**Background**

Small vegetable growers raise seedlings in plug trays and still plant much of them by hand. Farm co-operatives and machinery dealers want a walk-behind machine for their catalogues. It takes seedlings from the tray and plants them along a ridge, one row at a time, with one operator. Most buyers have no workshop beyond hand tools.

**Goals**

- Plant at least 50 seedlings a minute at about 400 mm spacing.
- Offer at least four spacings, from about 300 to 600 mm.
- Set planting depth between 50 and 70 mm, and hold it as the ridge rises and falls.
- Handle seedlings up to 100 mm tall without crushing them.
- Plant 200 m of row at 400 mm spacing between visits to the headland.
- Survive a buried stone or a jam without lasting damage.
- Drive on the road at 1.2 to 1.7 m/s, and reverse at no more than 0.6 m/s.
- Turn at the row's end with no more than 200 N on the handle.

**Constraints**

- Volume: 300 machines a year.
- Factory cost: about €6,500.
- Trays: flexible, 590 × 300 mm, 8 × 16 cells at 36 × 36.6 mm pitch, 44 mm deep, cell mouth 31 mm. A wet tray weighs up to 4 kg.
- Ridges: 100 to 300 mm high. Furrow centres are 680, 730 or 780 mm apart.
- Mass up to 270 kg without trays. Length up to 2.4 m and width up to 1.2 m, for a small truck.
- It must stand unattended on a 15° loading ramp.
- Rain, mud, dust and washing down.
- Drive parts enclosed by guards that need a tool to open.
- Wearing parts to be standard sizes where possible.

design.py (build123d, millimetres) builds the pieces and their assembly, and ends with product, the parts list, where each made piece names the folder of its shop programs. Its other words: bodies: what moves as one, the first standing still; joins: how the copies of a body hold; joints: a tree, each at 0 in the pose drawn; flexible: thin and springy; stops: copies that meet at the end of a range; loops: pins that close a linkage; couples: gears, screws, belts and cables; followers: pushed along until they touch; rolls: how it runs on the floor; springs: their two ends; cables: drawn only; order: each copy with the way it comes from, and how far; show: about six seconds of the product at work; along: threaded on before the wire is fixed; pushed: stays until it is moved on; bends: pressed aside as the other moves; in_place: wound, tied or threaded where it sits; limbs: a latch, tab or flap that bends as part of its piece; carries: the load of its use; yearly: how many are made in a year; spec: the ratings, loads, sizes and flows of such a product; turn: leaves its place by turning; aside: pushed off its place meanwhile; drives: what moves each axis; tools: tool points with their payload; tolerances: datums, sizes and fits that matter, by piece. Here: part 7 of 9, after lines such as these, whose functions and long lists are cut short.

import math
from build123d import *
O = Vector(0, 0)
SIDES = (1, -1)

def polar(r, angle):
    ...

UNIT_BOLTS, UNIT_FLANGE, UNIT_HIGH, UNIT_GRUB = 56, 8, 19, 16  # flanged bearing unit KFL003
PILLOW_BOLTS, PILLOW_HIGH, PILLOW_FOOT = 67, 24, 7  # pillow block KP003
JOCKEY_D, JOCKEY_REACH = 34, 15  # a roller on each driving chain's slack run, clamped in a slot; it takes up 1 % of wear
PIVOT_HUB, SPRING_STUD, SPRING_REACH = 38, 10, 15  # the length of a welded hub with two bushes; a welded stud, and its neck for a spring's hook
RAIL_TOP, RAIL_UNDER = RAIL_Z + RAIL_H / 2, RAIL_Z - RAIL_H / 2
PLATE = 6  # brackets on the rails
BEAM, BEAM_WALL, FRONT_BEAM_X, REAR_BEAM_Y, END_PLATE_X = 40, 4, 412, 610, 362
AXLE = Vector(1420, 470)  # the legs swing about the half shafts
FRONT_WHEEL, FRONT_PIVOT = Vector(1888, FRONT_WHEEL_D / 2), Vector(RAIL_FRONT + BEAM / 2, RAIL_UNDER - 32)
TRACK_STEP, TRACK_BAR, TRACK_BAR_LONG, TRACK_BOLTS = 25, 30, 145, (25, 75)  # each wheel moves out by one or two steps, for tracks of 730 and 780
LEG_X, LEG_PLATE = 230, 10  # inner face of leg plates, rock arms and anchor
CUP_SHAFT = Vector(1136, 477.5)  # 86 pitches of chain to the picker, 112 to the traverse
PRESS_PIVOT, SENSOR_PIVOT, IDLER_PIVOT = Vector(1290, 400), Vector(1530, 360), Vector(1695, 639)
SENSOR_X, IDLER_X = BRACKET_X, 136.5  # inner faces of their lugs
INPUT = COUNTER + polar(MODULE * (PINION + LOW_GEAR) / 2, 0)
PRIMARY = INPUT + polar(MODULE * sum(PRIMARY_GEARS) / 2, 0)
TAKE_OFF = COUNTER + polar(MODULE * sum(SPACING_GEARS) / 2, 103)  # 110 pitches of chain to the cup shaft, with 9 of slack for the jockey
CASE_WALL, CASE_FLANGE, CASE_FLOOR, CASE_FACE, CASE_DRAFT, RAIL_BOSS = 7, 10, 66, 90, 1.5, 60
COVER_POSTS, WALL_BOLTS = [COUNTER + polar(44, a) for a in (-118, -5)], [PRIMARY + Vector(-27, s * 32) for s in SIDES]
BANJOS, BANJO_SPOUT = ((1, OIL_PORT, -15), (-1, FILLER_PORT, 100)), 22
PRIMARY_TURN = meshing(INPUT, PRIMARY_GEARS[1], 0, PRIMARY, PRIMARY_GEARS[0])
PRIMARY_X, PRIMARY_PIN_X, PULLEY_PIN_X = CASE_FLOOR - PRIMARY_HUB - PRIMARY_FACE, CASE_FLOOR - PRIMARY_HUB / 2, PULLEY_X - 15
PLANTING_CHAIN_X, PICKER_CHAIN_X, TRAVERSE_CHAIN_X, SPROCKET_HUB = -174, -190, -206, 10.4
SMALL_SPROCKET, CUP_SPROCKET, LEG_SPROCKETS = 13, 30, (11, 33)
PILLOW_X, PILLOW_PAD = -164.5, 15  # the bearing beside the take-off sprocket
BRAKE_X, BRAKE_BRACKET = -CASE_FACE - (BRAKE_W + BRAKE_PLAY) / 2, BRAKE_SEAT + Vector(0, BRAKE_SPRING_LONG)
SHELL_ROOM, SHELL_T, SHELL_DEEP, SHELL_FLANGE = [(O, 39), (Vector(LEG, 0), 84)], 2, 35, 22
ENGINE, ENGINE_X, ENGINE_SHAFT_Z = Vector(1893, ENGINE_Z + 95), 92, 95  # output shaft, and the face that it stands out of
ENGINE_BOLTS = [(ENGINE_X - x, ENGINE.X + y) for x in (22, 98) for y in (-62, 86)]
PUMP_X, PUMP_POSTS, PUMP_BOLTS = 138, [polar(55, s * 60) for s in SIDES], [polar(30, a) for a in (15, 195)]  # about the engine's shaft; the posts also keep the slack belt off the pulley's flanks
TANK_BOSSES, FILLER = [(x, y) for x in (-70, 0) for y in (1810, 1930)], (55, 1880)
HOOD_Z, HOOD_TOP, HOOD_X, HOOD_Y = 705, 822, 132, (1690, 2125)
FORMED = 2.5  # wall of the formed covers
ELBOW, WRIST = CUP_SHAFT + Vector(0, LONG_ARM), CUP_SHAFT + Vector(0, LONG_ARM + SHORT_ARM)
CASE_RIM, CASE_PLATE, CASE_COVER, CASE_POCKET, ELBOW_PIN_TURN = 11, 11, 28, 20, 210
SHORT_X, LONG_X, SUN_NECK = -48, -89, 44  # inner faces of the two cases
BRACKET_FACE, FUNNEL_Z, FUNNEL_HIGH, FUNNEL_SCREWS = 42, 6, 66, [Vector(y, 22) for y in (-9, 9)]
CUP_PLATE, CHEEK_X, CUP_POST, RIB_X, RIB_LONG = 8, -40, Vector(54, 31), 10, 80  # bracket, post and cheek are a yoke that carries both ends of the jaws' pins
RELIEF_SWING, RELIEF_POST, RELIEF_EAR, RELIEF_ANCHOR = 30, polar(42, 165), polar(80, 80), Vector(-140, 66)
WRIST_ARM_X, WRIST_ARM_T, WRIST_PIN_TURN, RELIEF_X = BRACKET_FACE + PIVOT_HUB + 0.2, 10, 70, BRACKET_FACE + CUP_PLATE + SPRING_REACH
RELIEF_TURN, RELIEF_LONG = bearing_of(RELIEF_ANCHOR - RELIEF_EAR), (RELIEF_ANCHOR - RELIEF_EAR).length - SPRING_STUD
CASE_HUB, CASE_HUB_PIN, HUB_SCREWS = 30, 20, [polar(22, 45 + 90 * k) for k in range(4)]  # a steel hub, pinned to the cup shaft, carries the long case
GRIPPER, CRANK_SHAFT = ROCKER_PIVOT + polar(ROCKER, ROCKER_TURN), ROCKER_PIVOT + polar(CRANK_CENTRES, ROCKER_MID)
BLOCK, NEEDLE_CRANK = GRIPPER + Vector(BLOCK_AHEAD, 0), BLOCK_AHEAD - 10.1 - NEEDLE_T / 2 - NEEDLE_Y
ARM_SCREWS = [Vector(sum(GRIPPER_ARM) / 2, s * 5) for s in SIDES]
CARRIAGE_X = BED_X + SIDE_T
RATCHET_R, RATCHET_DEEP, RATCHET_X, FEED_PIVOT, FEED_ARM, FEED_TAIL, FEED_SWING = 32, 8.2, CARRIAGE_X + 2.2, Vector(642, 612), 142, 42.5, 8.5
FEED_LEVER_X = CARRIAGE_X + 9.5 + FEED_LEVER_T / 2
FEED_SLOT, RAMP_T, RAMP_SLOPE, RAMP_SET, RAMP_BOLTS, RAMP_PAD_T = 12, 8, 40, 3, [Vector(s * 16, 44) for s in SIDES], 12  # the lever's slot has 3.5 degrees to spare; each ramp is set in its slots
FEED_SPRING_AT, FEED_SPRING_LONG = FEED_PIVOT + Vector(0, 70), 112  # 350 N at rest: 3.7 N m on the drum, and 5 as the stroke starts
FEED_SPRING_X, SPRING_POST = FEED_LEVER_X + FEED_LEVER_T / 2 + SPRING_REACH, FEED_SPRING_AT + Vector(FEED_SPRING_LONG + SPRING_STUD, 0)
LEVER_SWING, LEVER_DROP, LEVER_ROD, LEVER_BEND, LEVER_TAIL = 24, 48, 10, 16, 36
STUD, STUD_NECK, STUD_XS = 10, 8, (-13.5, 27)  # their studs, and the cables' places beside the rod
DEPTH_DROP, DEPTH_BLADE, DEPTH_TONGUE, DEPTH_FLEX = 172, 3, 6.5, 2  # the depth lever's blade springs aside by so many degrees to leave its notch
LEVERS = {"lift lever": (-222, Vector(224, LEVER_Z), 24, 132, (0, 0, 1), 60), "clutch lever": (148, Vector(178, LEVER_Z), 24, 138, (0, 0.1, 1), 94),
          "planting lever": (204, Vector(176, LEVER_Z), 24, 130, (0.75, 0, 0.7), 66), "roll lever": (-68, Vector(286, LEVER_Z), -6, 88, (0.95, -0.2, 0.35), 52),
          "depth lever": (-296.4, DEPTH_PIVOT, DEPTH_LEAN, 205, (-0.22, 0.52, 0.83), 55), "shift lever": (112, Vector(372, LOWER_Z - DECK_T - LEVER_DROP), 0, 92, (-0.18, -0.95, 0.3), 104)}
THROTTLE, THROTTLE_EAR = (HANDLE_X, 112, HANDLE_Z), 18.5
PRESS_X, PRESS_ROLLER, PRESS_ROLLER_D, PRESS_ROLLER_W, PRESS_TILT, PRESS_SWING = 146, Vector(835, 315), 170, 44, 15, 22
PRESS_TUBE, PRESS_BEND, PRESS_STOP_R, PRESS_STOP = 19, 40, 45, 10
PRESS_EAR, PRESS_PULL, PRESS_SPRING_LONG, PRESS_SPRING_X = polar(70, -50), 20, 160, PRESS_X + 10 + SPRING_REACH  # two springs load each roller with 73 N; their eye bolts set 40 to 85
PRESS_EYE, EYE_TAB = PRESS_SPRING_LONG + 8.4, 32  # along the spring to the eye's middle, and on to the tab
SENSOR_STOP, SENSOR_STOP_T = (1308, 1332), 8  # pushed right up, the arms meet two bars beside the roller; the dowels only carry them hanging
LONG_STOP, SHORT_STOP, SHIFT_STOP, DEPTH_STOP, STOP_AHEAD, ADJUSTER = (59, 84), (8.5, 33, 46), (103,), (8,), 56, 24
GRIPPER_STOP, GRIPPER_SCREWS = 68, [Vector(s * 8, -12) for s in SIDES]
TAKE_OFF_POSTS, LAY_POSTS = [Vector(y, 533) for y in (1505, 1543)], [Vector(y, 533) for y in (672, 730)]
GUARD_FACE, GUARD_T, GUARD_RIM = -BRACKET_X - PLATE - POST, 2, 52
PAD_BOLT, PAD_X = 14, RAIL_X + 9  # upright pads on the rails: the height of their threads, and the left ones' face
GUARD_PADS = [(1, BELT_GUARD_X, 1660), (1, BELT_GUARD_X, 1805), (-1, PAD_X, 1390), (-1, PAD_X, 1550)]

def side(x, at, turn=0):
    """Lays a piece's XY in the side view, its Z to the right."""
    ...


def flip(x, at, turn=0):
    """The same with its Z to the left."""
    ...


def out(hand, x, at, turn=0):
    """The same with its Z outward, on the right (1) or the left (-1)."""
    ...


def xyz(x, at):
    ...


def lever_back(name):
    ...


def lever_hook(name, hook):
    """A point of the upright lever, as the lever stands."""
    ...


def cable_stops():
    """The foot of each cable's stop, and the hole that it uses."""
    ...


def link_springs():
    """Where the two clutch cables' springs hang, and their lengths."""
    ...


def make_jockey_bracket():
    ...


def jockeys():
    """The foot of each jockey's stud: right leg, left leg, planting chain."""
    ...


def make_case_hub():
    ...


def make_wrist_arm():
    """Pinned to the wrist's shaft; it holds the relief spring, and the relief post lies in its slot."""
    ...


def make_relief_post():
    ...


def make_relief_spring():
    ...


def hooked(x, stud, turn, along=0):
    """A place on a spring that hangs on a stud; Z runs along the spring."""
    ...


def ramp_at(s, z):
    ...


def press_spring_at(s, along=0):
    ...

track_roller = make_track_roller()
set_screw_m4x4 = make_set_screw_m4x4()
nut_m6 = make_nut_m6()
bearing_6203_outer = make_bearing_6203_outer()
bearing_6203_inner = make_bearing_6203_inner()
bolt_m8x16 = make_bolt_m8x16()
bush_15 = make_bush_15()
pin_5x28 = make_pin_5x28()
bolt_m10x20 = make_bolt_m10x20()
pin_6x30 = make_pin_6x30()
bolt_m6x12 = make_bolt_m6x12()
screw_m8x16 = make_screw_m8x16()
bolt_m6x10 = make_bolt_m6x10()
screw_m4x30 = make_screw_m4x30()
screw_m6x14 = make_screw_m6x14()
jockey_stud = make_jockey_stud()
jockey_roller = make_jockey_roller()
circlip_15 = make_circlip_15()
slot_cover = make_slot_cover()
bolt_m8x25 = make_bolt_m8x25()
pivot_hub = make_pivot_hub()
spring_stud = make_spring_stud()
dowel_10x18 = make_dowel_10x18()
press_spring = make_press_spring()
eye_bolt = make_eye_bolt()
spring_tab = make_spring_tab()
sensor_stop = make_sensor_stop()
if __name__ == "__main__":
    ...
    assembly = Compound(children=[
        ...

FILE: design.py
        *[Pos(*xyz(PILLOW_X + 7, AXLE + TAKE_OFF + Vector(s * PILLOW_BOLTS / 2, PILLOW_FOOT - PILLOW_HIGH))) * screw_m6x14 for s in SIDES],  # Screw M6x14
        side(PILLOW_X, AXLE + TAKE_OFF) * Pos(0, 12.5, UNIT_GRUB) * Rot(-90, 0, 0) * set_screw_m4x4,  # Set screw M4x4-7
        *[flip(GUARD_FACE - GUARD_T, p) * screw_m8x16 for p in TAKE_OFF_POSTS + LAY_POSTS],  # Screw M8x16
        Pos(*xyz(BRAKE_X, BRAKE_BRACKET)) * Rot(180, 0, 0) * screw_m8x16,  # Screw M8x16-24
        *[Pos(s * (FRONT_BEAM_X - x), FRONT_PIVOT.X, RAIL_TOP) * bolt_m10x20 for s in SIDES for x in TRACK_BOLTS],  # Bolt M10x20
        *[out(s, CASE_FLOOR, AXLE + PRIMARY) * bearing_6203_outer for s in SIDES],  # Bearing 6203 outer
        *[out(s, CASE_FLOOR, AXLE + PRIMARY) * bearing_6203_inner for s in SIDES],  # Bearing 6203 inner
        *[side(CASE_FACE + GUARD_T, AXLE + p) * bolt_m6x12 for p in WALL_BOLTS],  # Bolt M6x12
        *[out(s, x + GUARD_T, Vector(y, RAIL_TOP + PAD_BOLT)) * bolt_m6x10 for s, x, y in GUARD_PADS[2:]],  # Bolt M6x10
        side(PLANTING_CHAIN_X + JOCKEY_REACH, O) * make_jockey_bracket(),  # Jockey bracket-1
        *[foot * jockey_stud for foot in jockeys()],  # Jockey stud
        *[foot * Pos(0, 0, JOCKEY_REACH) * jockey_roller for foot in jockeys()],  # Jockey roller
        *[foot * Pos(0, 0, JOCKEY_REACH - 7.5) * bush_15 for foot in jockeys()],  # Bush 15
        *[foot * Pos(0, 0, JOCKEY_REACH + 7.75) * circlip_15 for foot in jockeys()],  # Circlip 15
        *[foot * Pos(0, 0, -LEG_PLATE - SHELL_T) * slot_cover for foot in jockeys()[:2]],  # Slot cover
        *[foot * Pos(0, 0, -t) * Rot(180, 0, 0) * bolt_m8x25 for foot, t in zip(jockeys(), (LEG_PLATE + SHELL_T, LEG_PLATE + SHELL_T, PLATE))],  # Bolt M8x25
        side(BRACKET_FACE, WRIST) * pivot_hub,  # Pivot hub-1
        *[side(BRACKET_FACE + x, WRIST) * bush_15 for x in (0, PIVOT_HUB - 15)],  # Bush 15
        side(BRACKET_FACE, WRIST + RELIEF_POST) * make_relief_post(),  # Relief post-1
        side(WRIST_ARM_X, WRIST) * make_wrist_arm(),  # Wrist arm-1
        side(WRIST_ARM_X + WRIST_ARM_T / 2, WRIST, WRIST_PIN_TURN) * pin_5x28,  # Pin 5x28-9
        side(BRACKET_FACE + CUP_PLATE, WRIST + RELIEF_EAR) * spring_stud,  # Spring stud-1
        flip(WRIST_ARM_X, WRIST + RELIEF_ANCHOR) * spring_stud,  # Spring stud-2
        hooked(RELIEF_X, WRIST + RELIEF_EAR, RELIEF_TURN) * make_relief_spring(),  # Relief spring-1
        flip(SHORT_X - CASE_PLATE / 2, ELBOW, 90 - ELBOW_PIN_TURN) * pin_5x28,  # Pin 5x28-10
        side(LONG_X, CUP_SHAFT, 90) * make_case_hub(),  # Case hub-1
        side(LONG_X + CASE_HUB_PIN, CUP_SHAFT, 90) * pin_6x30,  # Pin 6x30-3
        *[side(LONG_X + PLATE, CUP_SHAFT + p) * screw_m6x14 for p in HUB_SCREWS],  # Screw M6x14
        *[out(s, PRESS_X + 4.1, PRESS_PIVOT + Vector(0, PRESS_STOP_R)) * dowel_10x18 for s in SIDES],  # Dowel 10x18
        *[out(s, PRESS_SPRING_X - SPRING_REACH, PRESS_PIVOT + PRESS_EAR) * spring_stud for s in SIDES],  # Spring stud
        *[press_spring_at(s) * press_spring for s in SIDES],  # Press spring
        *[press_spring_at(s, PRESS_EYE) * eye_bolt for s in SIDES],  # Eye bolt
        *[press_spring_at(s, PRESS_EYE + EYE_TAB) * Rot(0, 0, 90 - 90 * s) * spring_tab for s in SIDES],  # Spring tab
        *[press_spring_at(s, PRESS_EYE + EYE_TAB + z) * nut_m6 for s in SIDES for z in (-5.2, PLATE)],  # Nut M6
        *[side(s * (SENSOR_X - 2) - SENSOR_STOP_T / 2, SENSOR_PIVOT) * sensor_stop for s in SIDES],  # Sensor stop
        *[Pos(p.X, BLOCK.X + 10, BLOCK.Y + p.Y) * Rot(-90, 0, 0) * screw_m4x30 for p in ARM_SCREWS],  # Screw M4x30
        side(CARRIAGE_X + 9.5, FEED_PIVOT) * pivot_hub,  # Pivot hub-2
        *[side(CARRIAGE_X + 9.5 + x, FEED_PIVOT) * bush_15 for x in (0, PIVOT_HUB - 15)],  # Bush 15
        side(CARRIAGE_X + PIVOT_HUB + 9.75, FEED_PIVOT) * circlip_15,  # Circlip 15-4
        side(FEED_SPRING_X - SPRING_REACH, FEED_SPRING_AT) * spring_stud,  # Spring stud-5
        Pos(FEED_LEVER_X, FEED_PIVOT.X, FEED_PIVOT.Y - FEED_TAIL) * Rot(180, 0, 0) * track_roller,  # Track roller-5
        *[ramp_at(s, RAMP_T) * Pos(p) * bolt_m8x16 for s in SIDES for p in RAMP_BOLTS],  # Bolt M8x16
        *[side(PRIMARY_PIN_X, AXLE + p, turn) * pin_5x28 for p, turn in ((INPUT, 0), (PRIMARY, PRIMARY_TURN))],  # Pin 5x28
        side(ARM_SCREWS[0].X, GRIPPER, 90) * pin_5x28,  # Pin 5x28-13
    ])


FRAME, WHITE, GREY, DARK, PLASTIC = "#d8d6d0 paint", "#ecebe6 paint", "#706c68 paint", "#3c4044 paint", "#e8e6e0 plastic"
RIGHT, LEFT, FRONT, REAR, ABOVE, BELOW = [1, 0, 0], [-1, 0, 0], [0, 1, 0], [0, -1, 0], [0, 0, 1], [0, 0, -1]


def made(folder, material, finish):
    return {"folder": folder, "material": material, "finish": finish}


def thread(male, d, start, end, x=0, y=0, pitch=None):
    return {"male": male, "d": d, "pitch": pitch or {4: 0.7, 5: 0.8, 6: 1, 8: 1.25, 10: 1.5, 12: 1.75}[d], "from": [x, y, start], "to": [x, y, end]}


def copies(piece, *numbers):
    return [f"{piece}-{k}" for k in numbers]


def joined(how, to, *others):
    return [[other, to, how] for other in others]


def put(way, travel, *names):
    return {"put": list(names), "from": way, "travel": travel}


def hinge(name, on, at, x=0, axis=RIGHT, moves=None, **more):
    return {"name": name, "type": "hinge", "on": on, "moves": moves or name, "at": xyz(x, at), "axis": axis, **more}


def slide(name, on, at, x, axis, moves=None, **more):
    return {"name": name, "type": "slide", "on": on, "moves": moves or name, "at": xyz(x, at), "axis": axis, **more}


def heading(angle):
    return [0, round(math.cos(math.radians(angle)), 6), round(math.sin(math.radians(angle)), 6)]


def geared(follows, drive, ratio, *between):
    return {"follows": follows, "drive": drive, "ratio": ratio, "between": list(between)}


def chained(follows, drive, ratio, belt, *between):
    return {**geared(follows, drive, ratio, *between), "belt": belt}


def pulled(follows, drive, ratio):
    return {"follows": follows, "drive": drive, "ratio": ratio, "cable": True}


def stops(joint, ends, *between):
    return [{"joint": joint, "at": end, "between": list(between)} for end in ends]


def stretched(copy, start, end, x, stud, turn, length):
    return {"copy": copy, "from": [start, list(hooked(x, stud, turn).position)], "to": [end, list(hooked(x, stud, turn, length).position)]}


def lever_range(name):
    return [LEVERS[name][2] - LEVER_SWING, LEVERS[name][2] + lever_back(name)]


def cable(d, finish, *points):
    """Points on the frame, or (body, point); it runs from each toward the next."""
    bodies, at = zip(*[(p[0], Vector(*p[1])) if isinstance(p[0], str) else ("frame", Vector(*p)) for p in points])
    ways = [((at[min(k + 1, len(at) - 1)] - p).normalized() if k + 1 < len(at) else O) + ((p - at[k - 1]).normalized() if k else O) for k, p in enumerate(at)]
    return {"d": d, "finish": finish, "through": [[body, [round(c, 1) for c in p], [round(c, 3) for c in way.normalized()]] for body, p, way in zip(bodies, at, ways)]}


def trunk(k, hand):
    """The k-th cable's way down a handle tube, under the cross tube and along the right rail, outside it where the press roller rises."""
    x, z = 126 - 7 * (k % 4), 508 - 7 * (k // 4)
    across, back = 7 * (k % 4), 7 * (k // 4)
    return [(hand * (205 + across), 350 - back, 780), (hand * (170 + across), 415 - back, 650), (hand * (120 - across), 485 - back + across, 595), (hand * (120 - across), 570 - back, z + 4), (x + 64, 700, z), (x + 64, 930, z), (x, 1100, z), (x, 1200, z)]


def at_stop(name):
    """Points on the axis of an adjuster: its inner end, its head, and beyond."""
    foot, hole = cable_stops()[name]
    return [tuple((foot * Pos(0, hole, z)).position) for z in (-6, ADJUSTER - 4, ADJUSTER + 6)]


def sheathed(start, hook, way, end=None):
    """A wire from its hook through the stop start, and its sheath; end: the far stop and hook, unless it goes into a bought unit."""
    held = lambda stop, at: (CABLE_BODIES.get(stop, stop), at)
    near, far = at_stop(start), at_stop(end[0])[::-1] + [held(*end)] if end else []
    return [cable(2, "steel", held(start, hook), *near, *way, *far), cable(5, SHEATH, *near[1:], *way, *far[:2])]


def spring_loop(name):
    """The inside of a link spring's far loop."""
    place, length = link_springs()[name]
    return tuple((place * Pos(length - STUD_NECK / 2, 0)).position)


def hook_of(name, hook=Vector(0, -LEVER_TAIL)):
    return xyz(at_stop(name)[0][0], lever_hook(name, hook))


def over_gearbox(k):
    """From the trunk across to the valve's side."""
    return [(100 - 7 * k, 1300, 580), (0, 1325 - 7 * k, 670), (-100 - 6 * k, 1420, 690), (-110 - 6 * k, 1540, 670)]


def banjo(k):
    hand, at, turn = BANJOS[k]
    return [xyz(hand * (CASE_FACE + 7), AXLE + at + polar(BANJO_SPOUT + ahead, turn)) for ahead in (0, 20)]


def port(x, pin, along, distance):
    """A point over a cylinder's port, and the port."""
    at = pin + polar(distance, along)
    return xyz(x, at + Vector(0, 75)), xyz(x, at + polar(35, 90))


LEVER_PLATES = ["Lever plate-1", "Clutch plate-1", "Planting plate-1", "Lever plate-2", "Depth blade-1", "Shift plate-1"]
LEVER_LOCKS = {"depth lever": {"after": {"depth latch": DEPTH_FLEX}, "holds_by": ["Depth blade-1", "Quadrant-1"]}, "shift lever": {"after": {"planting lever": lever_range("planting lever")[1]}}}
CABLE_BODIES = {"brake cable": "clutch lever"}
LIFT_SWING = -30.4, 21.3  # the cylinder's stroke: the wheels travel 305, for ridges of 40 to 345 and not for flat ground
PINCH_WAY = [(-114, 945, 765), (-110, 905, 900), (-70, 960, 1085), *[("gripper", xyz(0, BLOCK + Vector(0, GRIPPER_STOP + ADJUSTER + z))) for z in (26, -4)]]
SHEATH, HOSE, VALVE_Z = "black plastic", "black rubber", RAIL_TOP + LEG_PLATE

product = {
    "name": "Walk-behind automatic vegetable seedling transplanter",
    "yearly": 300,
    "pieces": {
        "Shoulder screw": {"bought": "shoulder screw 8 x 10, M6 x 6, 12.9, thread lock", "material": "alloy steel 12.9", "finish": "blackened steel", "threads": [thread(True, 6, -6, -1)]},
        "Track roller": {"bought": "track roller 22 x 8, stud M6, needle bearing, sealed", "material": "bearing steel", "finish": "steel", "threads": [thread(True, 6, -6, 0)]},
        "Bearing unit housing": {"bought": "oval flanged bearing unit KFL003, shaft 17, bolts 56 apart", "material": "zinc", "finish": "zinc steel", "grams": 110},
        "Bearing unit ring": {"bought": "oval flanged bearing unit KFL003, shaft 17, bolts 56 apart", "material": "bearing steel", "finish": "steel", "grams": 30, "threads": [{"male": False, "d": 4, "pitch": 0.7, "from": [0, 8.5, UNIT_GRUB], "to": [0, 12.5, UNIT_GRUB]}]},
        "Pillow block housing": {"bought": "pillow block KP003, shaft 17, bolts 67 apart", "material": "zinc", "finish": "zinc steel", "grams": 110},
        "Pillow block ring": {"bought": "pillow block KP003, shaft 17, bolts 67 apart", "material": "bearing steel", "finish": "steel", "grams": 30, "threads": [{"male": False, "d": 4, "pitch": 0.7, "from": [0, 8.5, UNIT_GRUB], "to": [0, 12.5, UNIT_GRUB]}]},
        "Grip": {"bought": "push-on lever grip 22 x 70 for 10 mm rod", "material": "rubber", "finish": "#9a6a50 plastic"},
        "Clutch grip": {"bought": "push-on lever grip 22 x 70 for 10 mm rod", "material": "rubber", "finish": "#d8b020 plastic"},
        "Short grip": {"bought": "push-on lever grip 20 x 45 for 10 mm rod", "material": "rubber", "finish": "#a8a090 plastic"},
        "Brown grip": {"bought": "push-on lever grip 20 x 45 for 10 mm rod", "material": "rubber", "finish": "#a07860 plastic"},
        "Anchor pin": made("anchor_pin", "alloy steel 42CrMo4", "zinc steel"),
        "Frame rail": made("frame_rail", "mild steel S235", FRAME),
        "Front beam": made("front_beam", "mild steel S235", FRAME),
        "Cross tube": made("cross_tube", "mild steel S235", DARK),
        "Outrigger": made("outrigger", "mild steel S235", DARK),
        "Front leg": made("front_leg", "structural steel S355", FRAME),
        "Front leg plate": made("front_leg_plate", "structural steel S355", FRAME),
        "Track bar": made("track_bar", "structural steel S355", FRAME),
        "Stub axle": made("stub_axle", "structural steel S355", "steel"),
        "Rear bar": made("rear_bar", "mild steel S235", GREY),
        "Bar collar": made("bar_collar", "mild steel S235", GREY),
        "Stand hook": made("stand_hook", "mild steel S235", GREY),
        "Engine plate": made("engine_plate", "mild steel S235", FRAME),
        "Gearbox stay": made("gearbox_stay", "mild steel S235", FRAME),
        "Axle hanger": made("axle_hanger", "mild steel S235", FRAME),
        "Rock shaft hanger": made("rock_shaft_hanger", "mild steel S235", FRAME),
        "Cylinder anchor": made("cylinder_anchor", "mild steel S235", FRAME),
        "Leg stop": made("leg_stop", "mild steel S235", FRAME),
        "Cup hanger": made("cup_hanger", "mild steel S235", FRAME),
        "Cup boss": made("cup_boss", "structural steel S355", FRAME),
        "Press arm lug": made("press_arm_lug", "mild steel S235", FRAME),
        "Sensor lug": made("sensor_lug", "mild steel S235", FRAME),
        "Idler lug": made("idler_lug", "mild steel S235", FRAME),
        "Link pin": made("link_pin", "structural steel S355", "steel"),
        "Front tyre": {"bought": "pneumatic wheel 3.50-8, 400 x 90, ball bearings, bore 20, 150 kg", "material": "rubber", "finish": "black rubber", "grams": 2400},
        "Front rim": {"bought": "pneumatic wheel 3.50-8, 400 x 90, ball bearings, bore 20, 150 kg", "material": "steel", "finish": WHITE, "grams": 1900},
        "Sprocket shaft": made("sprocket_shaft", "alloy steel 42CrMo4", "zinc steel"),
        "Pillow pad": made("pillow_pad", "mild steel S235", FRAME),
        "Park disc": made("park_disc", "wear steel 450 HB", "blackened steel"),
        "Park fork": made("park_fork", "structural steel S355", "zinc steel"),
        "Park pin": {"bought": "hardened dowel pin 8 m6 x 28, steel, ISO 8734", "material": "hardened steel", "finish": "ground steel"},
        "Interlock pawl": made("interlock_pawl", "wear steel 450 HB", "blackened steel"),
        "Brake drum": made("brake_drum", "steel C45", "blackened steel"),
        "Brake arm": made("brake_arm", "structural steel S355", "zinc steel"),
        "Brake lining": {"bought": "moulded brake lining 10 x 4, from the roll, for bonding", "material": "phenolic friction material", "finish": "brown plastic", "grams": 3},
        "Brake sleeve": made("brake_sleeve", "steel C45", "blackened steel"),
        "Brake bracket": made("brake_bracket", "structural steel S355", FRAME),
        "Brake spring": made("brake_spring", "spring steel", "steel"),
        "Gearbox right half": made("gearbox_right_half", "aluminium A356", "aluminium"),
        "Gearbox left half": made("gearbox_left_half", "aluminium A356", "aluminium"),
        "Primary shaft": made("primary_shaft", "alloy steel 42CrMo4", "grey steel"),
        "Primary pinion": made("primary_pinion", "case-hardening steel 16MnCr5", "grey steel"),
        "Primary gear": made("primary_gear", "case-hardening steel 16MnCr5", "grey steel"),
        "Input shaft": made("input_shaft", "alloy steel 42CrMo4", "grey steel"),
        "Sliding gear": made("sliding_gear", "case-hardening steel 16MnCr5", "grey steel"),
        "Countershaft": made("countershaft", "alloy steel 42CrMo4", "grey steel"),
        "Reverse gear": made("reverse_gear", "case-hardening steel 16MnCr5", "grey steel"),
        "Low gear": made("low_gear", "case-hardening steel 16MnCr5", "grey steel"),
        "Final pinion": made("final_pinion", "case-hardening steel 16MnCr5", "grey steel"),
        "Road gear": made("road_gear", "case-hardening steel 16MnCr5", "grey steel"),
        "Gear collar": made("gear_collar", "free-cutting steel 11SMnPb30", "steel"),
        "Reverse idler": made("reverse_idler", "case-hardening steel 16MnCr5", "grey steel"),
        "Idler pin": made("idler_pin", "steel C45", "steel"),
        "Final gear": made("final_gear", "case-hardening steel 16MnCr5", "grey steel"),
        "Half shaft": made("half_shaft", "alloy steel 42CrMo4", "grey steel"),
        "Dog sleeve": made("dog_sleeve", "steel C45", "steel"),
        "Clutch spring": made("clutch_spring", "spring steel", "steel"),
        "Fork": made("fork", "phosphor bronze", "bronze"),
        "Clutch rail": made("clutch_rail", "steel C45", "steel"),
        "Planting rail": made("planting_rail", "steel C45", "steel"),
        "Shift rail": made("shift_rail", "steel C45", "zinc steel"),
        "Clutch shaft": made("clutch_shaft", "alloy steel 42CrMo4", "grey steel"),
        "Planting shaft": made("planting_shaft", "alloy steel 42CrMo4", "grey steel"),
        "Small spacing gear": made("small_spacing_gear", "case-hardening steel 16MnCr5", "grey steel"),
        "Large spacing gear": made("large_spacing_gear", "case-hardening steel 16MnCr5", "grey steel"),
        "Axle tube": made("axle_tube", "structural steel S355", DARK),
        "Axle flange": made("axle_flange", "mild steel S235", DARK),
        "Hanger flange": made("hanger_flange", "mild steel S235", DARK),
        "Pump": {"bought": "hydraulic gear pump 0.8 cm3, 100 bar, clockwise, with relief valve", "material": "aluminium", "finish": "aluminium", "grams": 420},
        "Pump coupling": {"bought": "hydraulic gear pump 0.8 cm3, 100 bar, clockwise, with relief valve", "material": "steel", "finish": "steel", "grams": 120},
        "Pump plate": made("pump_plate", "mild steel S235", "zinc steel"),
        "Pump post": made("pump_post", "free-cutting steel 11SMnPb30", "zinc steel"),
        "Rail ring": {"bought": "ORING 9.5x1.5", "material": "rubber NBR", "finish": "black rubber"},
        "Rail cap": made("rail_cap", "free-cutting steel 11SMnPb30", "zinc steel"),
        "Rod seal": {"bought": "rod seal 12 x 18 x 4, metal cased, with wiper lip, nbr", "material": "rubber NBR", "finish": "black rubber"},
        "Ball plunger": {"bought": "ball plunger M8 x 16, slot, steel, 15 to 30 N, thread lock", "material": "steel", "finish": "blackened steel", "threads": [thread(True, 8, 0, 16)]},
        "Banjo": {"bought": "banjo fitting with hollow bolt M10 and sealing rings, hose 6", "material": "steel", "finish": "zinc steel", "threads": [thread(True, 10, -12, 0)]},
        "Suction strainer": {"bought": "banjo fitting with hollow bolt M10, gauze strainer and sealing rings, hose 6", "material": "steel", "finish": "zinc steel", "threads": [thread(True, 10, -12, 0)]},
        "Breather": {"bought": "breather plug M10 with filter and sealing ring", "material": "steel", "finish": "zinc steel", "threads": [thread(True, 10, -12, 0)]},
        "Cable end": {"bought": "swaged stud end M5 x 7 for 2 mm wire, thread lock", "material": "stainless steel", "finish": "stainless steel", "threads": [thread(True, 5, -7, 0)]},
        "Long cable end": {"bought": "swaged stud end M8 x 16 for 2 mm wire, thread lock", "material": "stainless steel", "finish": "stainless steel", "threads": [thread(True, 8, -16, 0)]},
        "Oil plug": {"bought": "screw plug M10 with sealing ring", "material": "steel", "finish": "zinc steel", "threads": [thread(True, 10, -12, 0)]},
        "Leg plate": made("leg_plate", "structural steel S355", DARK),
        "Leg sleeve": made("leg_sleeve", "structural steel S355", DARK),
        "Bearing cup": made("bearing_cup", "structural steel S355", DARK),
        "Leg shell": made("leg_shell", "steel DC01", DARK),
        "Wheel boss": made("wheel_boss", "structural steel S355", DARK),
        "Wheel shaft": made("wheel_shaft", "alloy steel 42CrMo4", "grey steel"),
        "Leg drive sprocket": {"bought": "sprocket 08B-1, 11 teeth, bore 20, pinned", "material": "steel C45", "finish": "steel"},
        "Wheel sprocket": {"bought": "sprocket 08B-1, 33 teeth, bore 25, pinned", "material": "steel C45", "finish": "steel"},
        "Leg chain": {"bought": "roller chain 08B-1, simplex, 76 pitches", "material": "steel", "finish": "grey steel", "grams": 675},
        "Jockey stud": made("jockey_stud", "steel C45", "zinc steel"),
        "Jockey roller": made("jockey_roller", "steel C45", "blackened steel"),
        "Jockey bracket": made("jockey_bracket", "mild steel S235", FRAME),
        "Slot cover": made("slot_cover", "steel DC01", "zinc steel"),
        "Drive tyre": {"bought": "lugged tiller wheel 3.50-12, 500 x 90, hub 25, 200 kg", "material": "rubber", "finish": "black rubber", "grams": 5200},
        "Drive rim": {"bought": "lugged tiller wheel 3.50-12, 500 x 90, hub 25, 200 kg", "material": "steel", "finish": WHITE, "grams": 3800},
        "Rock shaft": made("rock_shaft", "alloy steel 42CrMo4", "zinc steel"),
        "Rock arm hub": made("rock_arm_hub", "structural steel S355", DARK),
        "Rock arm": made("rock_arm", "structural steel S355", DARK),
        "Lift link": made("lift_link", "mild steel S235", DARK),
        "Cylinder barrel": {"bought": "hydraulic cylinder 40/25 x 100, welded, double acting, eyes 20, 275 closed", "material": "steel", "finish": "grey paint", "grams": 2034},
        "Roll barrel": {"bought": "hydraulic cylinder 40/25 x 80, welded, double acting, eyes 20, 295 closed", "material": "steel", "finish": "grey paint", "grams": 2034},
        "Cylinder rod": {"bought": "hydraulic cylinder 40/25 x 100, welded, double acting, eyes 20, 275 closed", "material": "steel, hard chromed", "finish": "chrome", "grams": 1279},
        "Roll piston rod": {"bought": "hydraulic cylinder 40/25 x 80, welded, double acting, eyes 20, 295 closed", "material": "steel, hard chromed", "finish": "chrome", "grams": 1480},
        "Valve": {"bought": "height-control valve block, 10 l/min, open centre, load checks: lift spool with inputs for sensor, depth and lock, and roll spool", "material": "cast iron", "finish": "grey paint", "grams": 1800},
        "Valve pad": made("valve_pad", "mild steel S235", FRAME),
        "Engine": {"bought": "petrol engine 126 cc, 3.1 kW, 2:1 reduction to 1600 rpm, shaft 20 mm turning anticlockwise, magneto, recoil start", "material": "cast aluminium", "finish": "aluminium", "grams": 12200, "threads": [thread(False, 8, -ENGINE_SHAFT_Z, 13 - ENGINE_SHAFT_Z, x - ENGINE_X, y - ENGINE.X) for x, y in ENGINE_BOLTS]
                   + [{"male": False, "d": 8, "pitch": 1.25, "from": xyz(0, p), "to": xyz(-18, p)} for p in PUMP_POSTS]},

        "Engine cowl": {"bought": "petrol engine 126 cc, 3.1 kW, 2:1 reduction to 1600 rpm, shaft 20 mm turning anticlockwise, magneto, recoil start", "material": "pressed steel", "finish": "black paint", "grams": 2100},
        "Fuel tank": {"bought": "petrol engine 126 cc, 3.1 kW, 2:1 reduction to 1600 rpm, shaft 20 mm turning anticlockwise, magneto, recoil start", "material": "steel", "finish": "#d8c8a0 paint", "grams": 900, "threads": [thread(False, 6, HOOD_TOP - FORMED - ENGINE.Y - 14, HOOD_TOP - FORMED - ENGINE.Y, x - ENGINE_X, y - ENGINE.X) for x, y in TANK_BOSSES]},
        "Engine shaft": {"bought": "petrol engine 126 cc, 3.1 kW, 2:1 reduction to 1600 rpm, shaft 20 mm turning anticlockwise, magneto, recoil start", "material": "forged steel", "finish": "steel", "grams": 160},
        "Engine key": {"bought": "parallel key DIN6885 B 6 x 6 x 50, steel C45", "material": "steel C45", "finish": "steel"},
        "Engine pulley": {"bought": "V-belt pulley A, 80 mm, bore 20, keyway 6, set screw", "material": "cast iron", "finish": "blackened steel", "threads": [{"male": False, "d": 8, "pitch": 1.25, "from": [0, 10, -16], "to": [0, 20, -16]}]},
        "Input pulley": {"bought": "V-belt pulley A, 100 mm, bore 17, pinned", "material": "cast iron", "finish": "blackened steel"},
        "V belt": {"bought": "V-belt A32, 13 x 8, inside length 813", "material": "rubber", "finish": "black rubber", "grams": 90, "flexible": True},
        "Idler arm": made("idler_arm", "mild steel S235", "zinc steel"),
        "Idler stud": made("idler_stud", "steel C45", "zinc steel"),
        "Idler roller": {"bought": "flat belt idler 76 x 20, ball bearing, bore 8", "material": "steel", "finish": "zinc steel", "grams": 110},
        "Idler spring": {"bought": "extension spring 2.5 x 16 x 52, two loops, 14.7 N/mm", "material": "spring steel", "finish": "zinc steel", "grams": 20},
        "Planting spring": {"bought": "extension spring 2.5 x 16 x 52, two loops, 14.7 N/mm", "material": "spring steel", "finish": "zinc steel", "grams": 20},
        "Return spring": made("return_spring", "spring steel", "steel"),
        "Hood": made("hood", "ASA", PLASTIC),
        "Belt guard": made("belt_guard", "steel DC01", FRAME),
        "Lower belt guard": made("lower_belt_guard", "steel DC01", FRAME),
        "Guard pad": made("guard_pad", "mild steel S235", FRAME),
        "Rear belt wall": made("rear_belt_wall", "steel DC01", FRAME),
        "Front belt wall": made("front_belt_wall", "steel DC01", FRAME),
        "Spacing gear cover": made("spacing_gear_cover", "ASA", "black plastic"),
        "Short case plate": made("short_case_plate", "aluminium 6061-T6", "aluminium"),
        "Short case cover": made("short_case_cover", "aluminium 6061-T6", "aluminium"),
        "Long case plate": made("long_case_plate", "aluminium 6061-T6", "aluminium"),
        "Long case cover": made("long_case_cover", "aluminium 6061-T6", "aluminium"),
        "Cup shaft": made("cup_shaft", "alloy steel 42CrMo4", "grey steel"),
        "Case hub": made("case_hub", "steel C45", "zinc steel"),
        "Long sun": made("long_sun", "steel C45", "grey steel"),
        "Long idler": made("long_idler", "case-hardening steel 16MnCr5", "grey steel"),
        "Long planet": made("long_planet", "case-hardening steel 16MnCr5", "grey steel"),
        "Elbow shaft": made("elbow_shaft", "alloy steel 42CrMo4", "grey steel"),
        "Short sun": made("short_sun", "alloy steel 42CrMo4", "grey steel"),
        "Short idler": made("short_idler", "case-hardening steel 16MnCr5", "grey steel"),
        "Short planet": made("short_planet", "case-hardening steel 16MnCr5", "grey steel"),
        "Wrist shaft": made("wrist_shaft", "structural steel S355", "zinc steel"),
        "Wrist arm": made("wrist_arm", "structural steel S355", "zinc steel"),
        "Pivot hub": made("pivot_hub", "structural steel S355", "zinc steel"),
        "Spring stud": made("spring_stud", "structural steel S355", "zinc steel"),
        "Relief spring": made("relief_spring", "spring steel", "steel"),
        "Cup bracket": made("cup_bracket", "structural steel S355", "zinc steel"),
        "Cup post": made("cup_post", "structural steel S355", "zinc steel"),
        "Relief post": made("relief_post", "structural steel S355", "zinc steel"),
        "Cup cheek": made("cup_cheek", "structural steel S355", "zinc steel"),
        "Jaw pin": {"bought": "shoulder screw 8 x 90, M6 x 6, stainless, thread lock", "material": "stainless steel", "finish": "stainless steel", "threads": [thread(True, 6, 0, 5)]},
        "Beak half": made("beak_half", "stainless steel 304", "polished stainless steel"),
        "Jaw tube": made("jaw_tube", "stainless steel 304", "stainless steel"),
        "Jaw rib": made("jaw_rib", "stainless steel 304", "stainless steel"),
        "Front jaw lever": made("front_jaw_lever", "stainless steel 304", "stainless steel"),
        "Rear jaw lever": made("rear_jaw_lever", "stainless steel 304", "stainless steel"),
        "Jaw spring": made("jaw_spring", "stainless steel 304", "stainless steel"),
        "Jaw cam": made("jaw_cam", "wear steel 450 HB", "blackened steel"),
        "Funnel": made("funnel", "PA12", "#d8c030 plastic"),
        "Funnel screw": {"bought": "thread-forming screw for plastics 4 x 16, pan head", "material": "stainless steel A2", "finish": "stainless steel", "threads": [thread(True, 4, -16, 0, pitch=-1.46)]},
        "Cup sprocket": {"bought": "sprocket 06B-1, 30 teeth, bore 17, pinned", "material": "steel C45", "finish": "steel"},
        "Take-off sprocket": {"bought": "sprocket 06B-1, 30 teeth, bore 17, drilled for a shear pin", "material": "steel C45", "finish": "steel"},
        "Chain ring": {"bought": "self-holding chain tensioning ring 06B, 80 mm", "material": "TPU", "finish": "#d8a030 plastic", "flexible": True, "grams": 14},
        "Small sprocket": {"bought": f"sprocket 06B-1, {SMALL_SPROCKET} teeth, bore 17, pinned", "material": "steel C45", "finish": "steel"},
        "Planting chain": {"bought": "roller chain 06B-1, simplex, 110 pitches", "material": "steel", "finish": "grey steel", "grams": 410},
        "Picker chain": {"bought": "roller chain 06B-1, simplex, 86 pitches", "material": "steel", "finish": "grey steel", "grams": 340},
        "Picker plate": made("picker_plate", "mild steel S235", FRAME),
        "Rocker pin": made("rocker_pin", "structural steel S355", "steel"),
        "Rocker": made("rocker", "mild steel S235", "zinc steel"),
        "Rocker boss": made("rocker_boss", "structural steel S355", "zinc steel"),
        "Crank shaft": made("crank_shaft", "alloy steel 42CrMo4", "grey steel"),
        "Crank": made("crank", "mild steel S235", "zinc steel"),
        "Pinch cam": made("pinch_cam", "wear steel 450 HB", "blackened steel"),
        "Pinch lever": made("pinch_lever", "mild steel S235", "zinc steel"),
        "Pinch post": made("pinch_post", "free-cutting steel 11SMnPb30", "zinc steel"),
        "Groove post": made("groove_post", "free-cutting steel 11SMnPb30", "zinc steel"),
        "Groove plate": made("groove_plate", "wear steel 450 HB", "blackened steel"),
        "Gripper shaft": made("gripper_shaft", "steel C45", "grey steel"),
        "Follower link": made("follower_link", "mild steel S235", "zinc steel"),
        "Gripper arm": made("gripper_arm", "aluminium 6061-T6", "aluminium"),
        "Gripper block": made("gripper_block", "aluminium 6061-T6", "aluminium"),
        "Needle": made("needle", "stainless steel 304", "polished stainless steel"),
        "Needle screw": {"bought": "shoulder screw 5 x 3, M4, stainless, thread lock", "material": "stainless steel", "finish": "stainless steel", "threads": [thread(True, 4, -7, -1)]},
        "Pusher rod": made("pusher_rod", "stainless steel 304", "stainless steel"),
        "Stripper": made("stripper", "stainless steel 304", "stainless steel"),
        "Pusher spring": made("pusher_spring", "stainless steel 304", "stainless steel"),
        "Tray": {"bought": "plug tray 590 x 300, 128 cells, thermoformed", "material": "PS", "finish": "#34363a plastic", "flexible": True, "grams": 150},
        "Tray bed": made("tray_bed", "steel DC01", "#c8c4bc paint"),
        "Left side plate": made("left_side_plate", "structural steel S355", "#c8c4bc paint"),
        "Right side plate": made("right_side_plate", "structural steel S355", "#c8c4bc paint"),
        "Rail housing": made("rail_housing", "structural steel S355", "#c8c4bc paint"),
        "Shoe housing": made("shoe_housing", "structural steel S355", "#c8c4bc paint"),
        "Shoe": made("shoe", "phosphor bronze", "bronze"),
        "Shoe clip": {"bought": "spring band clip 56 x 12 x 0.8", "material": "stainless spring steel", "finish": "stainless steel", "flexible": True},
        "Tie tube": made("tie_tube", "mild steel S235", "#c8c4bc paint"),
        "Guide wire": made("guide_wire", "mild steel S235", "#c8c4bc paint"),
        "Holding bar": made("holding_bar", "mild steel S235", "#c8c4bc paint"),
        "Guard strap": made("guard_strap", "mild steel S235", "#b09870 paint"),
        "Tray guard": made("tray_guard", "mild steel S235", WHITE),
        "Tray hoop": made("tray_hoop", "mild steel S235", WHITE),
        "Hoop tab": made("hoop_tab", "mild steel S235", WHITE),
        "Square washer": {"bought": "square washer M6, 20 x 20 x 2", "material": "steel", "finish": "zinc steel"},
        "Drum disc": made("drum_disc", "steel DC01", "zinc steel"),
        "Feed rod": made("feed_rod", "mild steel S235", "zinc steel"),
        "Drum shaft": made("drum_shaft", "steel C45", "zinc steel"),
        "Ratchet": made("ratchet", "wear steel 450 HB", "blackened steel"),
        "Ratchet hub": made("ratchet_hub", "structural steel S355", "zinc steel"),
        "Feed lever boss": made("feed_lever_boss", "structural steel S355", "#c8c4bc paint"),
        "Stop post": made("stop_post", "structural steel S355", "#c8c4bc paint"),
        "Feed lever": made("feed_lever", "structural steel S355", "zinc steel"),
        "Pawl": made("pawl", "wear steel 450 HB", "blackened steel"),
        "Pawl stop": made("pawl_stop", "structural steel S355", "#c8c4bc paint"),
        "Detent boss": made("detent_boss", "structural steel S355", "#c8c4bc paint"),
        "Drum plunger": {"bought": "ball plunger M12 x 22, ball 8, slot, steel, 26 to 49 N, thread lock", "material": "steel", "finish": "blackened steel", "threads": [thread(True, 12, 0, 22)]},
        "Feed spring": made("feed_spring", "spring steel", "steel"),
        "Spring post": made("spring_post", "structural steel S355", "#c8c4bc paint"),
        "Brake pad": {"bought": "foam rubber buffer 20 x 12, stud M6 x 10", "material": "foam", "finish": "black rubber", "threads": [thread(True, 6, -10, 0)]},
        "Feed ramp": made("feed_ramp", "wear steel 450 HB", "blackened steel"),
        "Ramp pad": made("ramp_pad", "mild steel S235", FRAME),
        "Left end plate": made("left_end_plate", "mild steel S235", "#b8b09c paint"),
        "Right end plate": made("right_end_plate", "mild steel S235", GREY),
        "Screw stand": made("screw_stand", "mild steel S235", FRAME),
        "Lay shaft stand": made("lay_shaft_stand", "mild steel S235", FRAME),
        "Guide rail": made("guide_rail", "hardened shaft steel", "chrome"),
        "Reversing screw": made("reversing_screw", "alloy steel 42CrMo4", "grey steel"),
        "Lay shaft": made("lay_shaft", "alloy steel 42CrMo4", "grey steel"),
        "Geneva lock": made("geneva_lock", "steel C45", "blackened steel"),
        "Geneva crank": made("geneva_crank", "mild steel S235", "zinc steel"),
        "Geneva wheel": made("geneva_wheel", "steel C45", "blackened steel"),
        "Step gear": made("step_gear", "steel C45", "grey steel"),
        "Step pinion": made("step_pinion", "case-hardening steel 16MnCr5", "grey steel"),
        "Geneva stud": made("geneva_stud", "steel C45", "steel"),
        "Traverse chain": {"bought": "roller chain 06B-1, simplex, 112 pitches", "material": "steel", "finish": "grey steel", "grams": 440},
        "Traverse cover": made("traverse_cover", "ASA", "#b8b09c plastic"),
        "Handle": made("handle", "mild steel S235", WHITE),
        "Console deck": made("console_deck", "steel DC01", WHITE),
        "Left pod": made("left_pod", "ASA", PLASTIC),
        "Right pod": made("right_pod", "ASA", PLASTIC),
        "Gate plate": made("gate_plate", "stainless steel 304", "stainless steel"),
        "Centre panel": made("centre_panel", "ASA", PLASTIC),
        "Stop switch": {"bought": "engine stop switch 22 mm, 40 mm head, twist release, 1 NO", "material": "PA6", "finish": "#d8483c plastic", "grams": 50, "threads": [thread(True, 22, -13, -0.5, pitch=1.5)]},
        "Switch nut": {"bought": "panel nut M22 x 1.5", "material": "PA6", "finish": "black plastic", "threads": [thread(False, 22, 0, 6, pitch=1.5)]},
        "Choke knob": {"bought": "pull knob 24 mm with panel bush M12, for a choke cable", "material": "PA6", "finish": "#78828a plastic", "threads": [thread(True, 12, -10, 0, pitch=1)]},
        "Lock knob": {"bought": "pull knob 24 mm with panel bush M12, for the cable of the lift lock", "material": "PA6", "finish": "#303840 plastic", "threads": [thread(True, 12, -10, 0, pitch=1)]},
        "Knob nut": {"bought": "panel nut M12 x 1", "material": "steel", "finish": "zinc steel", "threads": [thread(False, 12, 0, 3, pitch=1)]},
        "Throttle lever": {"bought": "throttle lever with friction, clamp for 25.4 tube", "material": "zinc", "finish": "#a8a498 paint", "grams": 110, "threads": [thread(False, 4, 0.5, 8, s * THROTTLE_EAR) for s in SIDES]},
        "Throttle strap": {"bought": "clamp strap for 25.4 tube", "material": "zinc", "finish": "#a8a498 paint"},
        "Quadrant": made("quadrant", "steel DC01", "#b4b0a0 paint"),
        "Deck rib": made("deck_rib", "mild steel S235", WHITE),
        "Lever lug": made("lever_lug", "structural steel S355", WHITE),
        "Lever plate": made("lever_plate", "mild steel S235", "zinc steel"),
        "Clutch plate": made("clutch_plate", "mild steel S235", "zinc steel"),
        "Planting plate": made("planting_plate", "mild steel S235", "zinc steel"),
        "Clutch stud": made("clutch_stud", "steel C45", "zinc steel"),
        "Planting stud": made("planting_stud", "steel C45", "zinc steel"),
        "Depth blade": made("depth_blade", "structural steel S355", "zinc steel"),
        "Depth lug": made("depth_lug", "structural steel S355", WHITE),
        "Shift plate": made("shift_plate", "mild steel S235", "zinc steel"),
        "Friction washer": {"bought": "friction washer 8 x 18 x 6.5, polyurethane", "material": "rubber", "finish": "black rubber"},
        "Lift rod": made("lift_rod", "structural steel S355", "zinc steel"),
        "Clutch rod": made("clutch_rod", "structural steel S355", "zinc steel"),
        "Planting rod": made("planting_rod", "structural steel S355", "zinc steel"),
        "Roll rod": made("roll_rod", "structural steel S355", "zinc steel"),
        "Depth rod": made("depth_rod", "structural steel S355", "zinc steel"),
        "Shift rod": made("shift_rod", "structural steel S355", "zinc steel"),
        "Hand lever lug": made("hand_lever_lug", "mild steel S235", WHITE),
        "Hand lever": made("hand_lever", "aluminium 5052-H32", "#c0bcb4 paint"),
        "Lower stay": made("lower_stay", "mild steel S235", FRAME),
        "Lower deck": made("lower_deck", "steel DC01", WHITE),
        "Lower panel": made("lower_panel", "ASA", "#8c9490 plastic"),
        "Pale plate": made("pale_plate", "aluminium 5052-H32", "#a8aca0 paint"),
        "Black knob": {"bought": "mushroom knob 38 mm on a stem, M5", "material": "bakelite", "finish": "#283038 plastic", "threads": [thread(True, 5, -9, 0)]},
        "Side guard": made("side_guard", "mild steel S235", GREY),
        "Guard plate": made("guard_plate", "steel DC01", "#706858 paint"),
        "Rack post": made("rack_post", "mild steel S235", WHITE),
        "Upper rack beam": made("upper_rack_beam", "mild steel S235", WHITE),
        "Lower rack beam": made("lower_rack_beam", "mild steel S235", WHITE),
        "Rack loop": made("rack_loop", "mild steel S235", WHITE),
        "Rack bridge": made("rack_bridge", "mild steel S235", WHITE),
        "Rack fin": made("rack_fin", "mild steel S235", WHITE),
        "Hook arm": made("hook_arm", "structural steel S355", WHITE),
        "Tray hook": made("tray_hook", "structural steel S355", "#a0a4a4 paint"),
        "Scoop plate": made("scoop_plate", "PP", "#d08878 plastic"),
        "Press bow": made("press_bow", "mild steel S235", FRAME),
        "Press arm plate": made("press_arm_plate", "mild steel S235", FRAME),
        "Press stub": made("press_stub", "structural steel S355", "steel"),
        "Press roller": {"bought": "press wheel 170 x 44, rubber on a hub with plain bearing, bore 12", "material": "rubber", "finish": "black rubber", "grams": 1100},
        "Press spring": made("press_spring", "spring steel", "steel"),
        "Eye bolt": {"bought": "eye bolt M6 x 50, eye 14, zinc plated", "material": "steel", "finish": "zinc steel", "threads": [thread(True, 6, 16, 65)]},
        "Spring tab": made("spring_tab", "mild steel S235", FRAME),
        "Sensor arm": made("sensor_arm", "mild steel S235", "zinc steel"),
        "Sensor stop": made("sensor_stop", "mild steel S235", FRAME),
        "Sensor tie": made("sensor_tie", "mild steel S235", "zinc steel"),
        "Sensor axle": made("sensor_axle", "free-cutting steel 11SMnPb30", "zinc steel"),
        "Sensor roller": {"bought": "ridge roller 100 x 280, hollow HDPE, bore 14", "material": "HDPE", "finish": "black plastic", "grams": 420},
        "Long cable stop": made("long_cable_stop", "structural steel S355", FRAME),
        "Short cable stop": made("short_cable_stop", "structural steel S355", FRAME),
        "Shift cable stop": made("shift_cable_stop", "structural steel S355", FRAME),
        "Depth cable stop": made("depth_cable_stop", "structural steel S355", FRAME),
        "Cable adjuster": {"bought": "control cable adjuster M6 x 30, hollow, crimped on its 5 mm sheath", "material": "steel", "finish": "zinc steel", "threads": [thread(True, 6, -6, ADJUSTER - 10)]},
        "Gripper cable stop": made("gripper_cable_stop", "stainless steel 304", "stainless steel"),
        "Chain guard": made("chain_guard", "steel DC01", FRAME),
        "Take-off guard": made("take_off_guard", "steel DC01", FRAME),
        "Take-off wall": made("take_off_wall", "steel DC01", FRAME),
        "Lay guard": made("lay_guard", "steel DC01", FRAME),
        "Middle wall": made("middle_wall", "steel DC01", FRAME),
        "Lay wall": made("lay_wall", "steel DC01", FRAME),
        "Chain trough": made("chain_trough", "steel DC01", FRAME),
        "Chain sill": made("chain_sill", "steel DC01", FRAME),
        "Guard post": made("guard_post", "structural steel S355", FRAME),
        "Sealing cap": {"bought": "sealing cap 30 x 4, NBR", "material": "rubber NBR", "finish": "black rubber"},
        "Pivot spacer": {"bought": "nylon spacer 8 x 14 x 4", "material": "PA6", "finish": "white plastic"},
        "Thrust washer": {"bought": "nylon washer 8 x 14 x 1.5", "material": "PA6", "finish": "white plastic"},
        "Link spacer": {"bought": "nylon spacer 20 x 30 x 5", "material": "PA6", "finish": "white plastic"},
        "Pawl screw": {"bought": "shoulder screw 8 x 5, M6 x 8, low head, thread lock", "material": "alloy steel 12.9", "finish": "blackened steel", "threads": [thread(True, 6, -8, -0.5)]},
        "Set screw M8x10": {"bought": "ISO4026 M8x10", "material": "steel", "finish": "blackened steel"},
        "Set screw M4x4": {"bought": "ISO4026 M4x4", "material": "steel", "finish": "blackened steel"},
        "Deck grommet": {"bought": "rubber grommet for a hole of 20 in 3 mm sheet", "material": "rubber", "finish": "black rubber", "flexible": True},
        "Lug grommet": {"bought": "rubber grommet for a hole of 20 in 6 mm plate", "material": "rubber", "finish": "black rubber", "flexible": True},
        "Bar plug": {"bought": "ribbed end plug for tube 22 x 2", "material": "PE", "finish": "#706c68 plastic"},
        "Guard plug": {"bought": "ribbed end plug for tube 16 x 1.5", "material": "PE", "finish": "white plastic"},
        "Bow plug": {"bought": "ribbed end plug for tube 19 x 2", "material": "PE", "finish": "black plastic"},
        "Nut M5": {"bought": "ISO4032 M5", "material": "steel", "finish": "zinc steel"},
        "Nut M6": {"bought": "ISO4032 M6", "material": "steel", "finish": "zinc steel"},
        "Bearing 6204 outer": {"bought": "BEARING 6204"},
        "Bearing 6204 inner": {"bought": "BEARING 6204"},
        "Bearing 6203 outer": {"bought": "BEARING 6203"},
        "Bearing 6203 inner": {"bought": "BEARING 6203"},
        "Case dowel": {"bought": "ISO2338 6x16"},
        "Bush 12": {"bought": "wrapped bush 12 x 14 x 12, steel backed, PTFE lined", "material": "bronze", "finish": "bronze"},
        "Dog pin": {"bought": "hardened dowel pin 6 m6 x 16, steel, ISO 8734", "material": "hardened steel", "finish": "ground steel"},
        "Bolt M8x16": {"bought": "hex flange bolt M8 x 16, serrated, class 8.8, zinc plated, DIN 6921", "material": "steel, class 8.8", "finish": "zinc steel", "threads": [thread(True, 8, -16, -1)]},
        "Circlip 12": {"bought": "shaft circlip DIN 471 12 x 1", "material": "spring steel", "finish": "blackened spring steel", "flexible": True},
        "Circlip 15": {"bought": "shaft circlip DIN 471 15 x 1", "material": "spring steel", "finish": "blackened spring steel", "flexible": True},
        "Bush 15": {"bought": "wrapped bush 15 x 17 x 15, steel backed, PTFE lined", "material": "bronze", "finish": "bronze"},
        "Screw M6x20": {"bought": "ISO4762 M6x20"},
        "Seal 20": {"bought": "rotary shaft seal 20 x 35 x 7, type A, nbr", "material": "rubber NBR", "finish": "black rubber"},
        "Seal 17": {"bought": "rotary shaft seal 17 x 30 x 7, type A, nbr", "material": "rubber NBR", "finish": "black rubber"},
        "Pin 4x28": {"bought": "slotted spring pin ISO 8752 4 x 28, heavy duty", "material": "spring steel", "finish": "oiled spring steel"},
        "Standoff 17": {"bought": "hexagon standoff M5 x 17, male and female", "material": "steel", "finish": "zinc steel", "threads": [thread(True, 5, -8, 0), thread(False, 5, 6, 17)]},
        "Screw M5x8": {"bought": "ISO7380 M5x8", "material": "stainless steel A2", "finish": "stainless steel"},
        "Pin 5x28": {"bought": "slotted spring pin ISO 8752 5 x 28, heavy duty", "material": "spring steel", "finish": "oiled spring steel"},
        "Screw M8x20": {"bought": "ISO4762 M8x20"},
        "Needle bearing outer": {"bought": "needle roller bearing NKI 20/16, 20 x 32 x 16", "material": "bearing steel", "finish": "steel"},
        "Needle bearing inner": {"bought": "needle roller bearing NKI 20/16, 20 x 32 x 16", "material": "bearing steel", "finish": "steel"},
        "Bolt M10x20": {"bought": "hex flange bolt M10 x 20, serrated, class 8.8, zinc plated, DIN 6921", "material": "steel, class 8.8", "finish": "zinc steel", "threads": [thread(True, 10, -20, -1)]},
        "Screw M6x25": {"bought": "ISO4762 M6x25"},
        "Bush 40": {"bought": "flanged plain bush 40 x 44 x 22, flange 52, plastic", "material": "filled pa6 with solid lubricant", "finish": "dark grey plastic"},
        "Circlip 40": {"bought": "shaft circlip DIN 471 40 x 1.75", "material": "spring steel", "finish": "blackened spring steel", "flexible": True},
        "Pin 8x40": {"bought": "slotted spring pin ISO 8752 8 x 40, heavy duty", "material": "spring steel", "finish": "oiled spring steel"},
        "Pin 6x30": {"bought": "slotted spring pin ISO 8752 6 x 30, heavy duty", "material": "spring steel", "finish": "oiled spring steel"},
        "Bearing 6205 outer": {"bought": "BEARING 6205"},
        "Bearing 6205 inner": {"bought": "BEARING 6205"},
        "Bolt M6x12": {"bought": "hex flange bolt M6 x 12, serrated, class 8.8, zinc plated, DIN 6921", "material": "steel, class 8.8", "finish": "zinc steel", "threads": [thread(True, 6, -12, -1)]},
        "Seal 25": {"bought": "rotary shaft seal 25 x 40 x 7, type A, nbr", "material": "rubber NBR", "finish": "black rubber"},
        "Bush 30": {"bought": "flanged plain bush 30 x 34 x 22, flange 42, plastic", "material": "filled pa6 with solid lubricant", "finish": "dark grey plastic"},
        "Pin 10x50": {"bought": "slotted spring pin ISO 8752 10 x 50, heavy duty", "material": "spring steel", "finish": "oiled spring steel"},
        "Circlip 20": {"bought": "shaft circlip DIN 471 20 x 1.2", "material": "spring steel", "finish": "blackened spring steel", "flexible": True},
        "Screw M8x16": {"bought": "ISO4762 M8x16"},
        "Dowel 5x16": {"bought": "hardened dowel pin 5 m6 x 16, steel, ISO 8734", "material": "hardened steel", "finish": "ground steel"},
        "Bolt M6x10": {"bought": "hex flange bolt M6 x 10, serrated, class 8.8, zinc plated, DIN 6921", "material": "steel, class 8.8", "finish": "zinc steel", "threads": [thread(True, 6, -10, -1)]},
        "Bolt M6x30": {"bought": "hex flange bolt M6 x 30, serrated, class 8.8, zinc plated, DIN 6921", "material": "steel, class 8.8", "finish": "zinc steel", "threads": [thread(True, 6, -30, -1)]},
        "Pin 2x18": {"bought": "slotted spring pin ISO 8752 2 x 18, heavy duty", "material": "spring steel", "finish": "oiled spring steel"},
        "Pin 4x20": {"bought": "slotted spring pin ISO 8752 4 x 20, heavy duty", "material": "spring steel", "finish": "oiled spring steel"},
        "Dowel 8x30": {"bought": "hardened dowel pin 8 m6 x 30, steel, ISO 8734", "material": "hardened steel", "finish": "ground steel"},
        "Bearing 6802 outer": {"bought": "BEARING 6802"},
        "Bearing 6802 inner": {"bought": "BEARING 6802"},
        "Bush 8": {"bought": "wrapped bush 8 x 10 x 15, steel backed, PTFE lined", "material": "bronze", "finish": "bronze"},
        "Screw M4x30": {"bought": "ISO4762 M4x30"},
        "Dowel 12x30": {"bought": "hardened dowel pin 12 m6 x 30, steel, ISO 8734", "material": "hardened steel", "finish": "ground steel"},
        "Bearing 6003 outer": {"bought": "BEARING 6003"},
        "Bearing 6003 inner": {"bought": "BEARING 6003"},
        "Neck pin 5x16": {"bought": "grooved pin with neck DIN 1469 C 5 x 16, stainless", "material": "stainless steel", "finish": "stainless steel"},
        "Dowel 5x8": {"bought": "hardened dowel pin 5 m6 x 8, steel, ISO 8734", "material": "hardened steel", "finish": "ground steel"},
        "Pin 3.5x28": {"bought": "slotted spring pin ISO 8752 3.5 x 28, heavy duty", "material": "spring steel", "finish": "oiled spring steel"},
        "Screw M6x14": {"bought": "ISO4762 M6x14"},
        "Standoff 22": {"bought": "hexagon standoff M5 x 22, male and female", "material": "steel", "finish": "zinc steel", "threads": [thread(True, 5, -8, 0), thread(False, 5, 11, 22)]},
        "Bush 20": {"bought": "flanged plain bush 20 x 23 x 21.5, flange 30, plastic", "material": "filled pa6 with solid lubricant", "finish": "dark grey plastic"},
        "Bush 16": {"bought": "flanged plain bush 16 x 18 x 6, flange 24, plastic", "material": "filled pa6 with solid lubricant", "finish": "dark grey plastic"},
        "Neck pin 5x25": {"bought": "grooved pin with neck DIN 1469 C 5 x 25, stainless", "material": "stainless steel", "finish": "stainless steel"},
        "Dowel 10x18": {"bought": "hardened dowel pin 10 m6 x 18, steel, ISO 8734", "material": "hardened steel", "finish": "ground steel"},
        "Standoff 38": {"bought": "hexagon standoff M5 x 38, male and female", "material": "steel", "finish": "zinc steel", "threads": [thread(True, 5, -8, 0), thread(False, 5, 27, 38)]},
        "Stop pin": {"bought": "hardened dowel pin 5 m6 x 12, steel, ISO 8734", "material": "hardened steel", "finish": "ground steel"},
        "Standoff 55": {"bought": "hexagon standoff M5 x 55, male and female", "material": "steel", "finish": "zinc steel", "threads": [thread(True, 5, -8, 0), thread(False, 5, 44, 55)]},
        "Screw M4x16": {"bought": "ISO4762 M4x16"},
        "Screw M8x60": {"bought": "ISO4762 M8x60"},
        "Bolt M8x25": {"bought": "hex flange bolt M8 x 25, serrated, class 8.8, zinc plated, DIN 6921", "material": "steel, class 8.8", "finish": "zinc steel", "threads": [thread(True, 8, -25, -1)]},
        "Seal 18": {"bought": "grease seal 18 x 26 x 4, one lip, nbr", "material": "rubber NBR", "finish": "black rubber"},
        "Seal 24": {"bought": "grease seal 24 x 32 x 4, one lip, nbr", "material": "rubber NBR", "finish": "black rubber"},
        "Seal 44": {"bought": "grease seal 44 x 54 x 5, one lip, nbr", "material": "rubber NBR", "finish": "black rubber"},
    },
    "bodies": {
        "frame": ["Frame rail-1"],
        "left half shaft": ["Bearing 6204 inner-1", "Half shaft-1", "Needle bearing inner-2", "Leg drive sprocket-2", "Pin 6x30-2"],
        "planting shaft": ["Bearing 6204 inner-2", "Planting shaft-1", "Sprocket shaft-1", "Pin 5x28-6", "Take-off sprocket-1", "Pin 3.5x28-1",
                           "Park disc-1", "Pillow block ring-1", "Set screw M4x4-7"],
        "countershaft": [*copies("Bearing 6203 inner", 1, 3), *copies("Gear collar", 1, 2), "Countershaft-1", "Reverse gear-1", "Low gear-1", "Final pinion-1", "Road gear-1", "Small spacing gear-1",
            "Pin 4x28-1", "Brake drum-1", "Pin 5x28-2"],
        "input shaft": [*copies("Bearing 6203 inner", 2, 4), "Input shaft-1", "Primary gear-1", "Pin 5x28-11"],
        "primary shaft": [*copies("Bearing 6203 inner", 6, 7), "Primary shaft-1", "Primary pinion-1", "Pin 5x28-12", "Input pulley-1", "Pin 5x28-1"],
        "brake": ["Brake arm-1", "Brake lining-1", "Brake spring-1"],
        "interlock": ["Interlock pawl-1"],
        "reverse idler": ["Reverse idler-1", "Bush 12-1"],
        "planting dog": ["Dog sleeve-1", *copies("Dog pin", 1, 2, 3)],
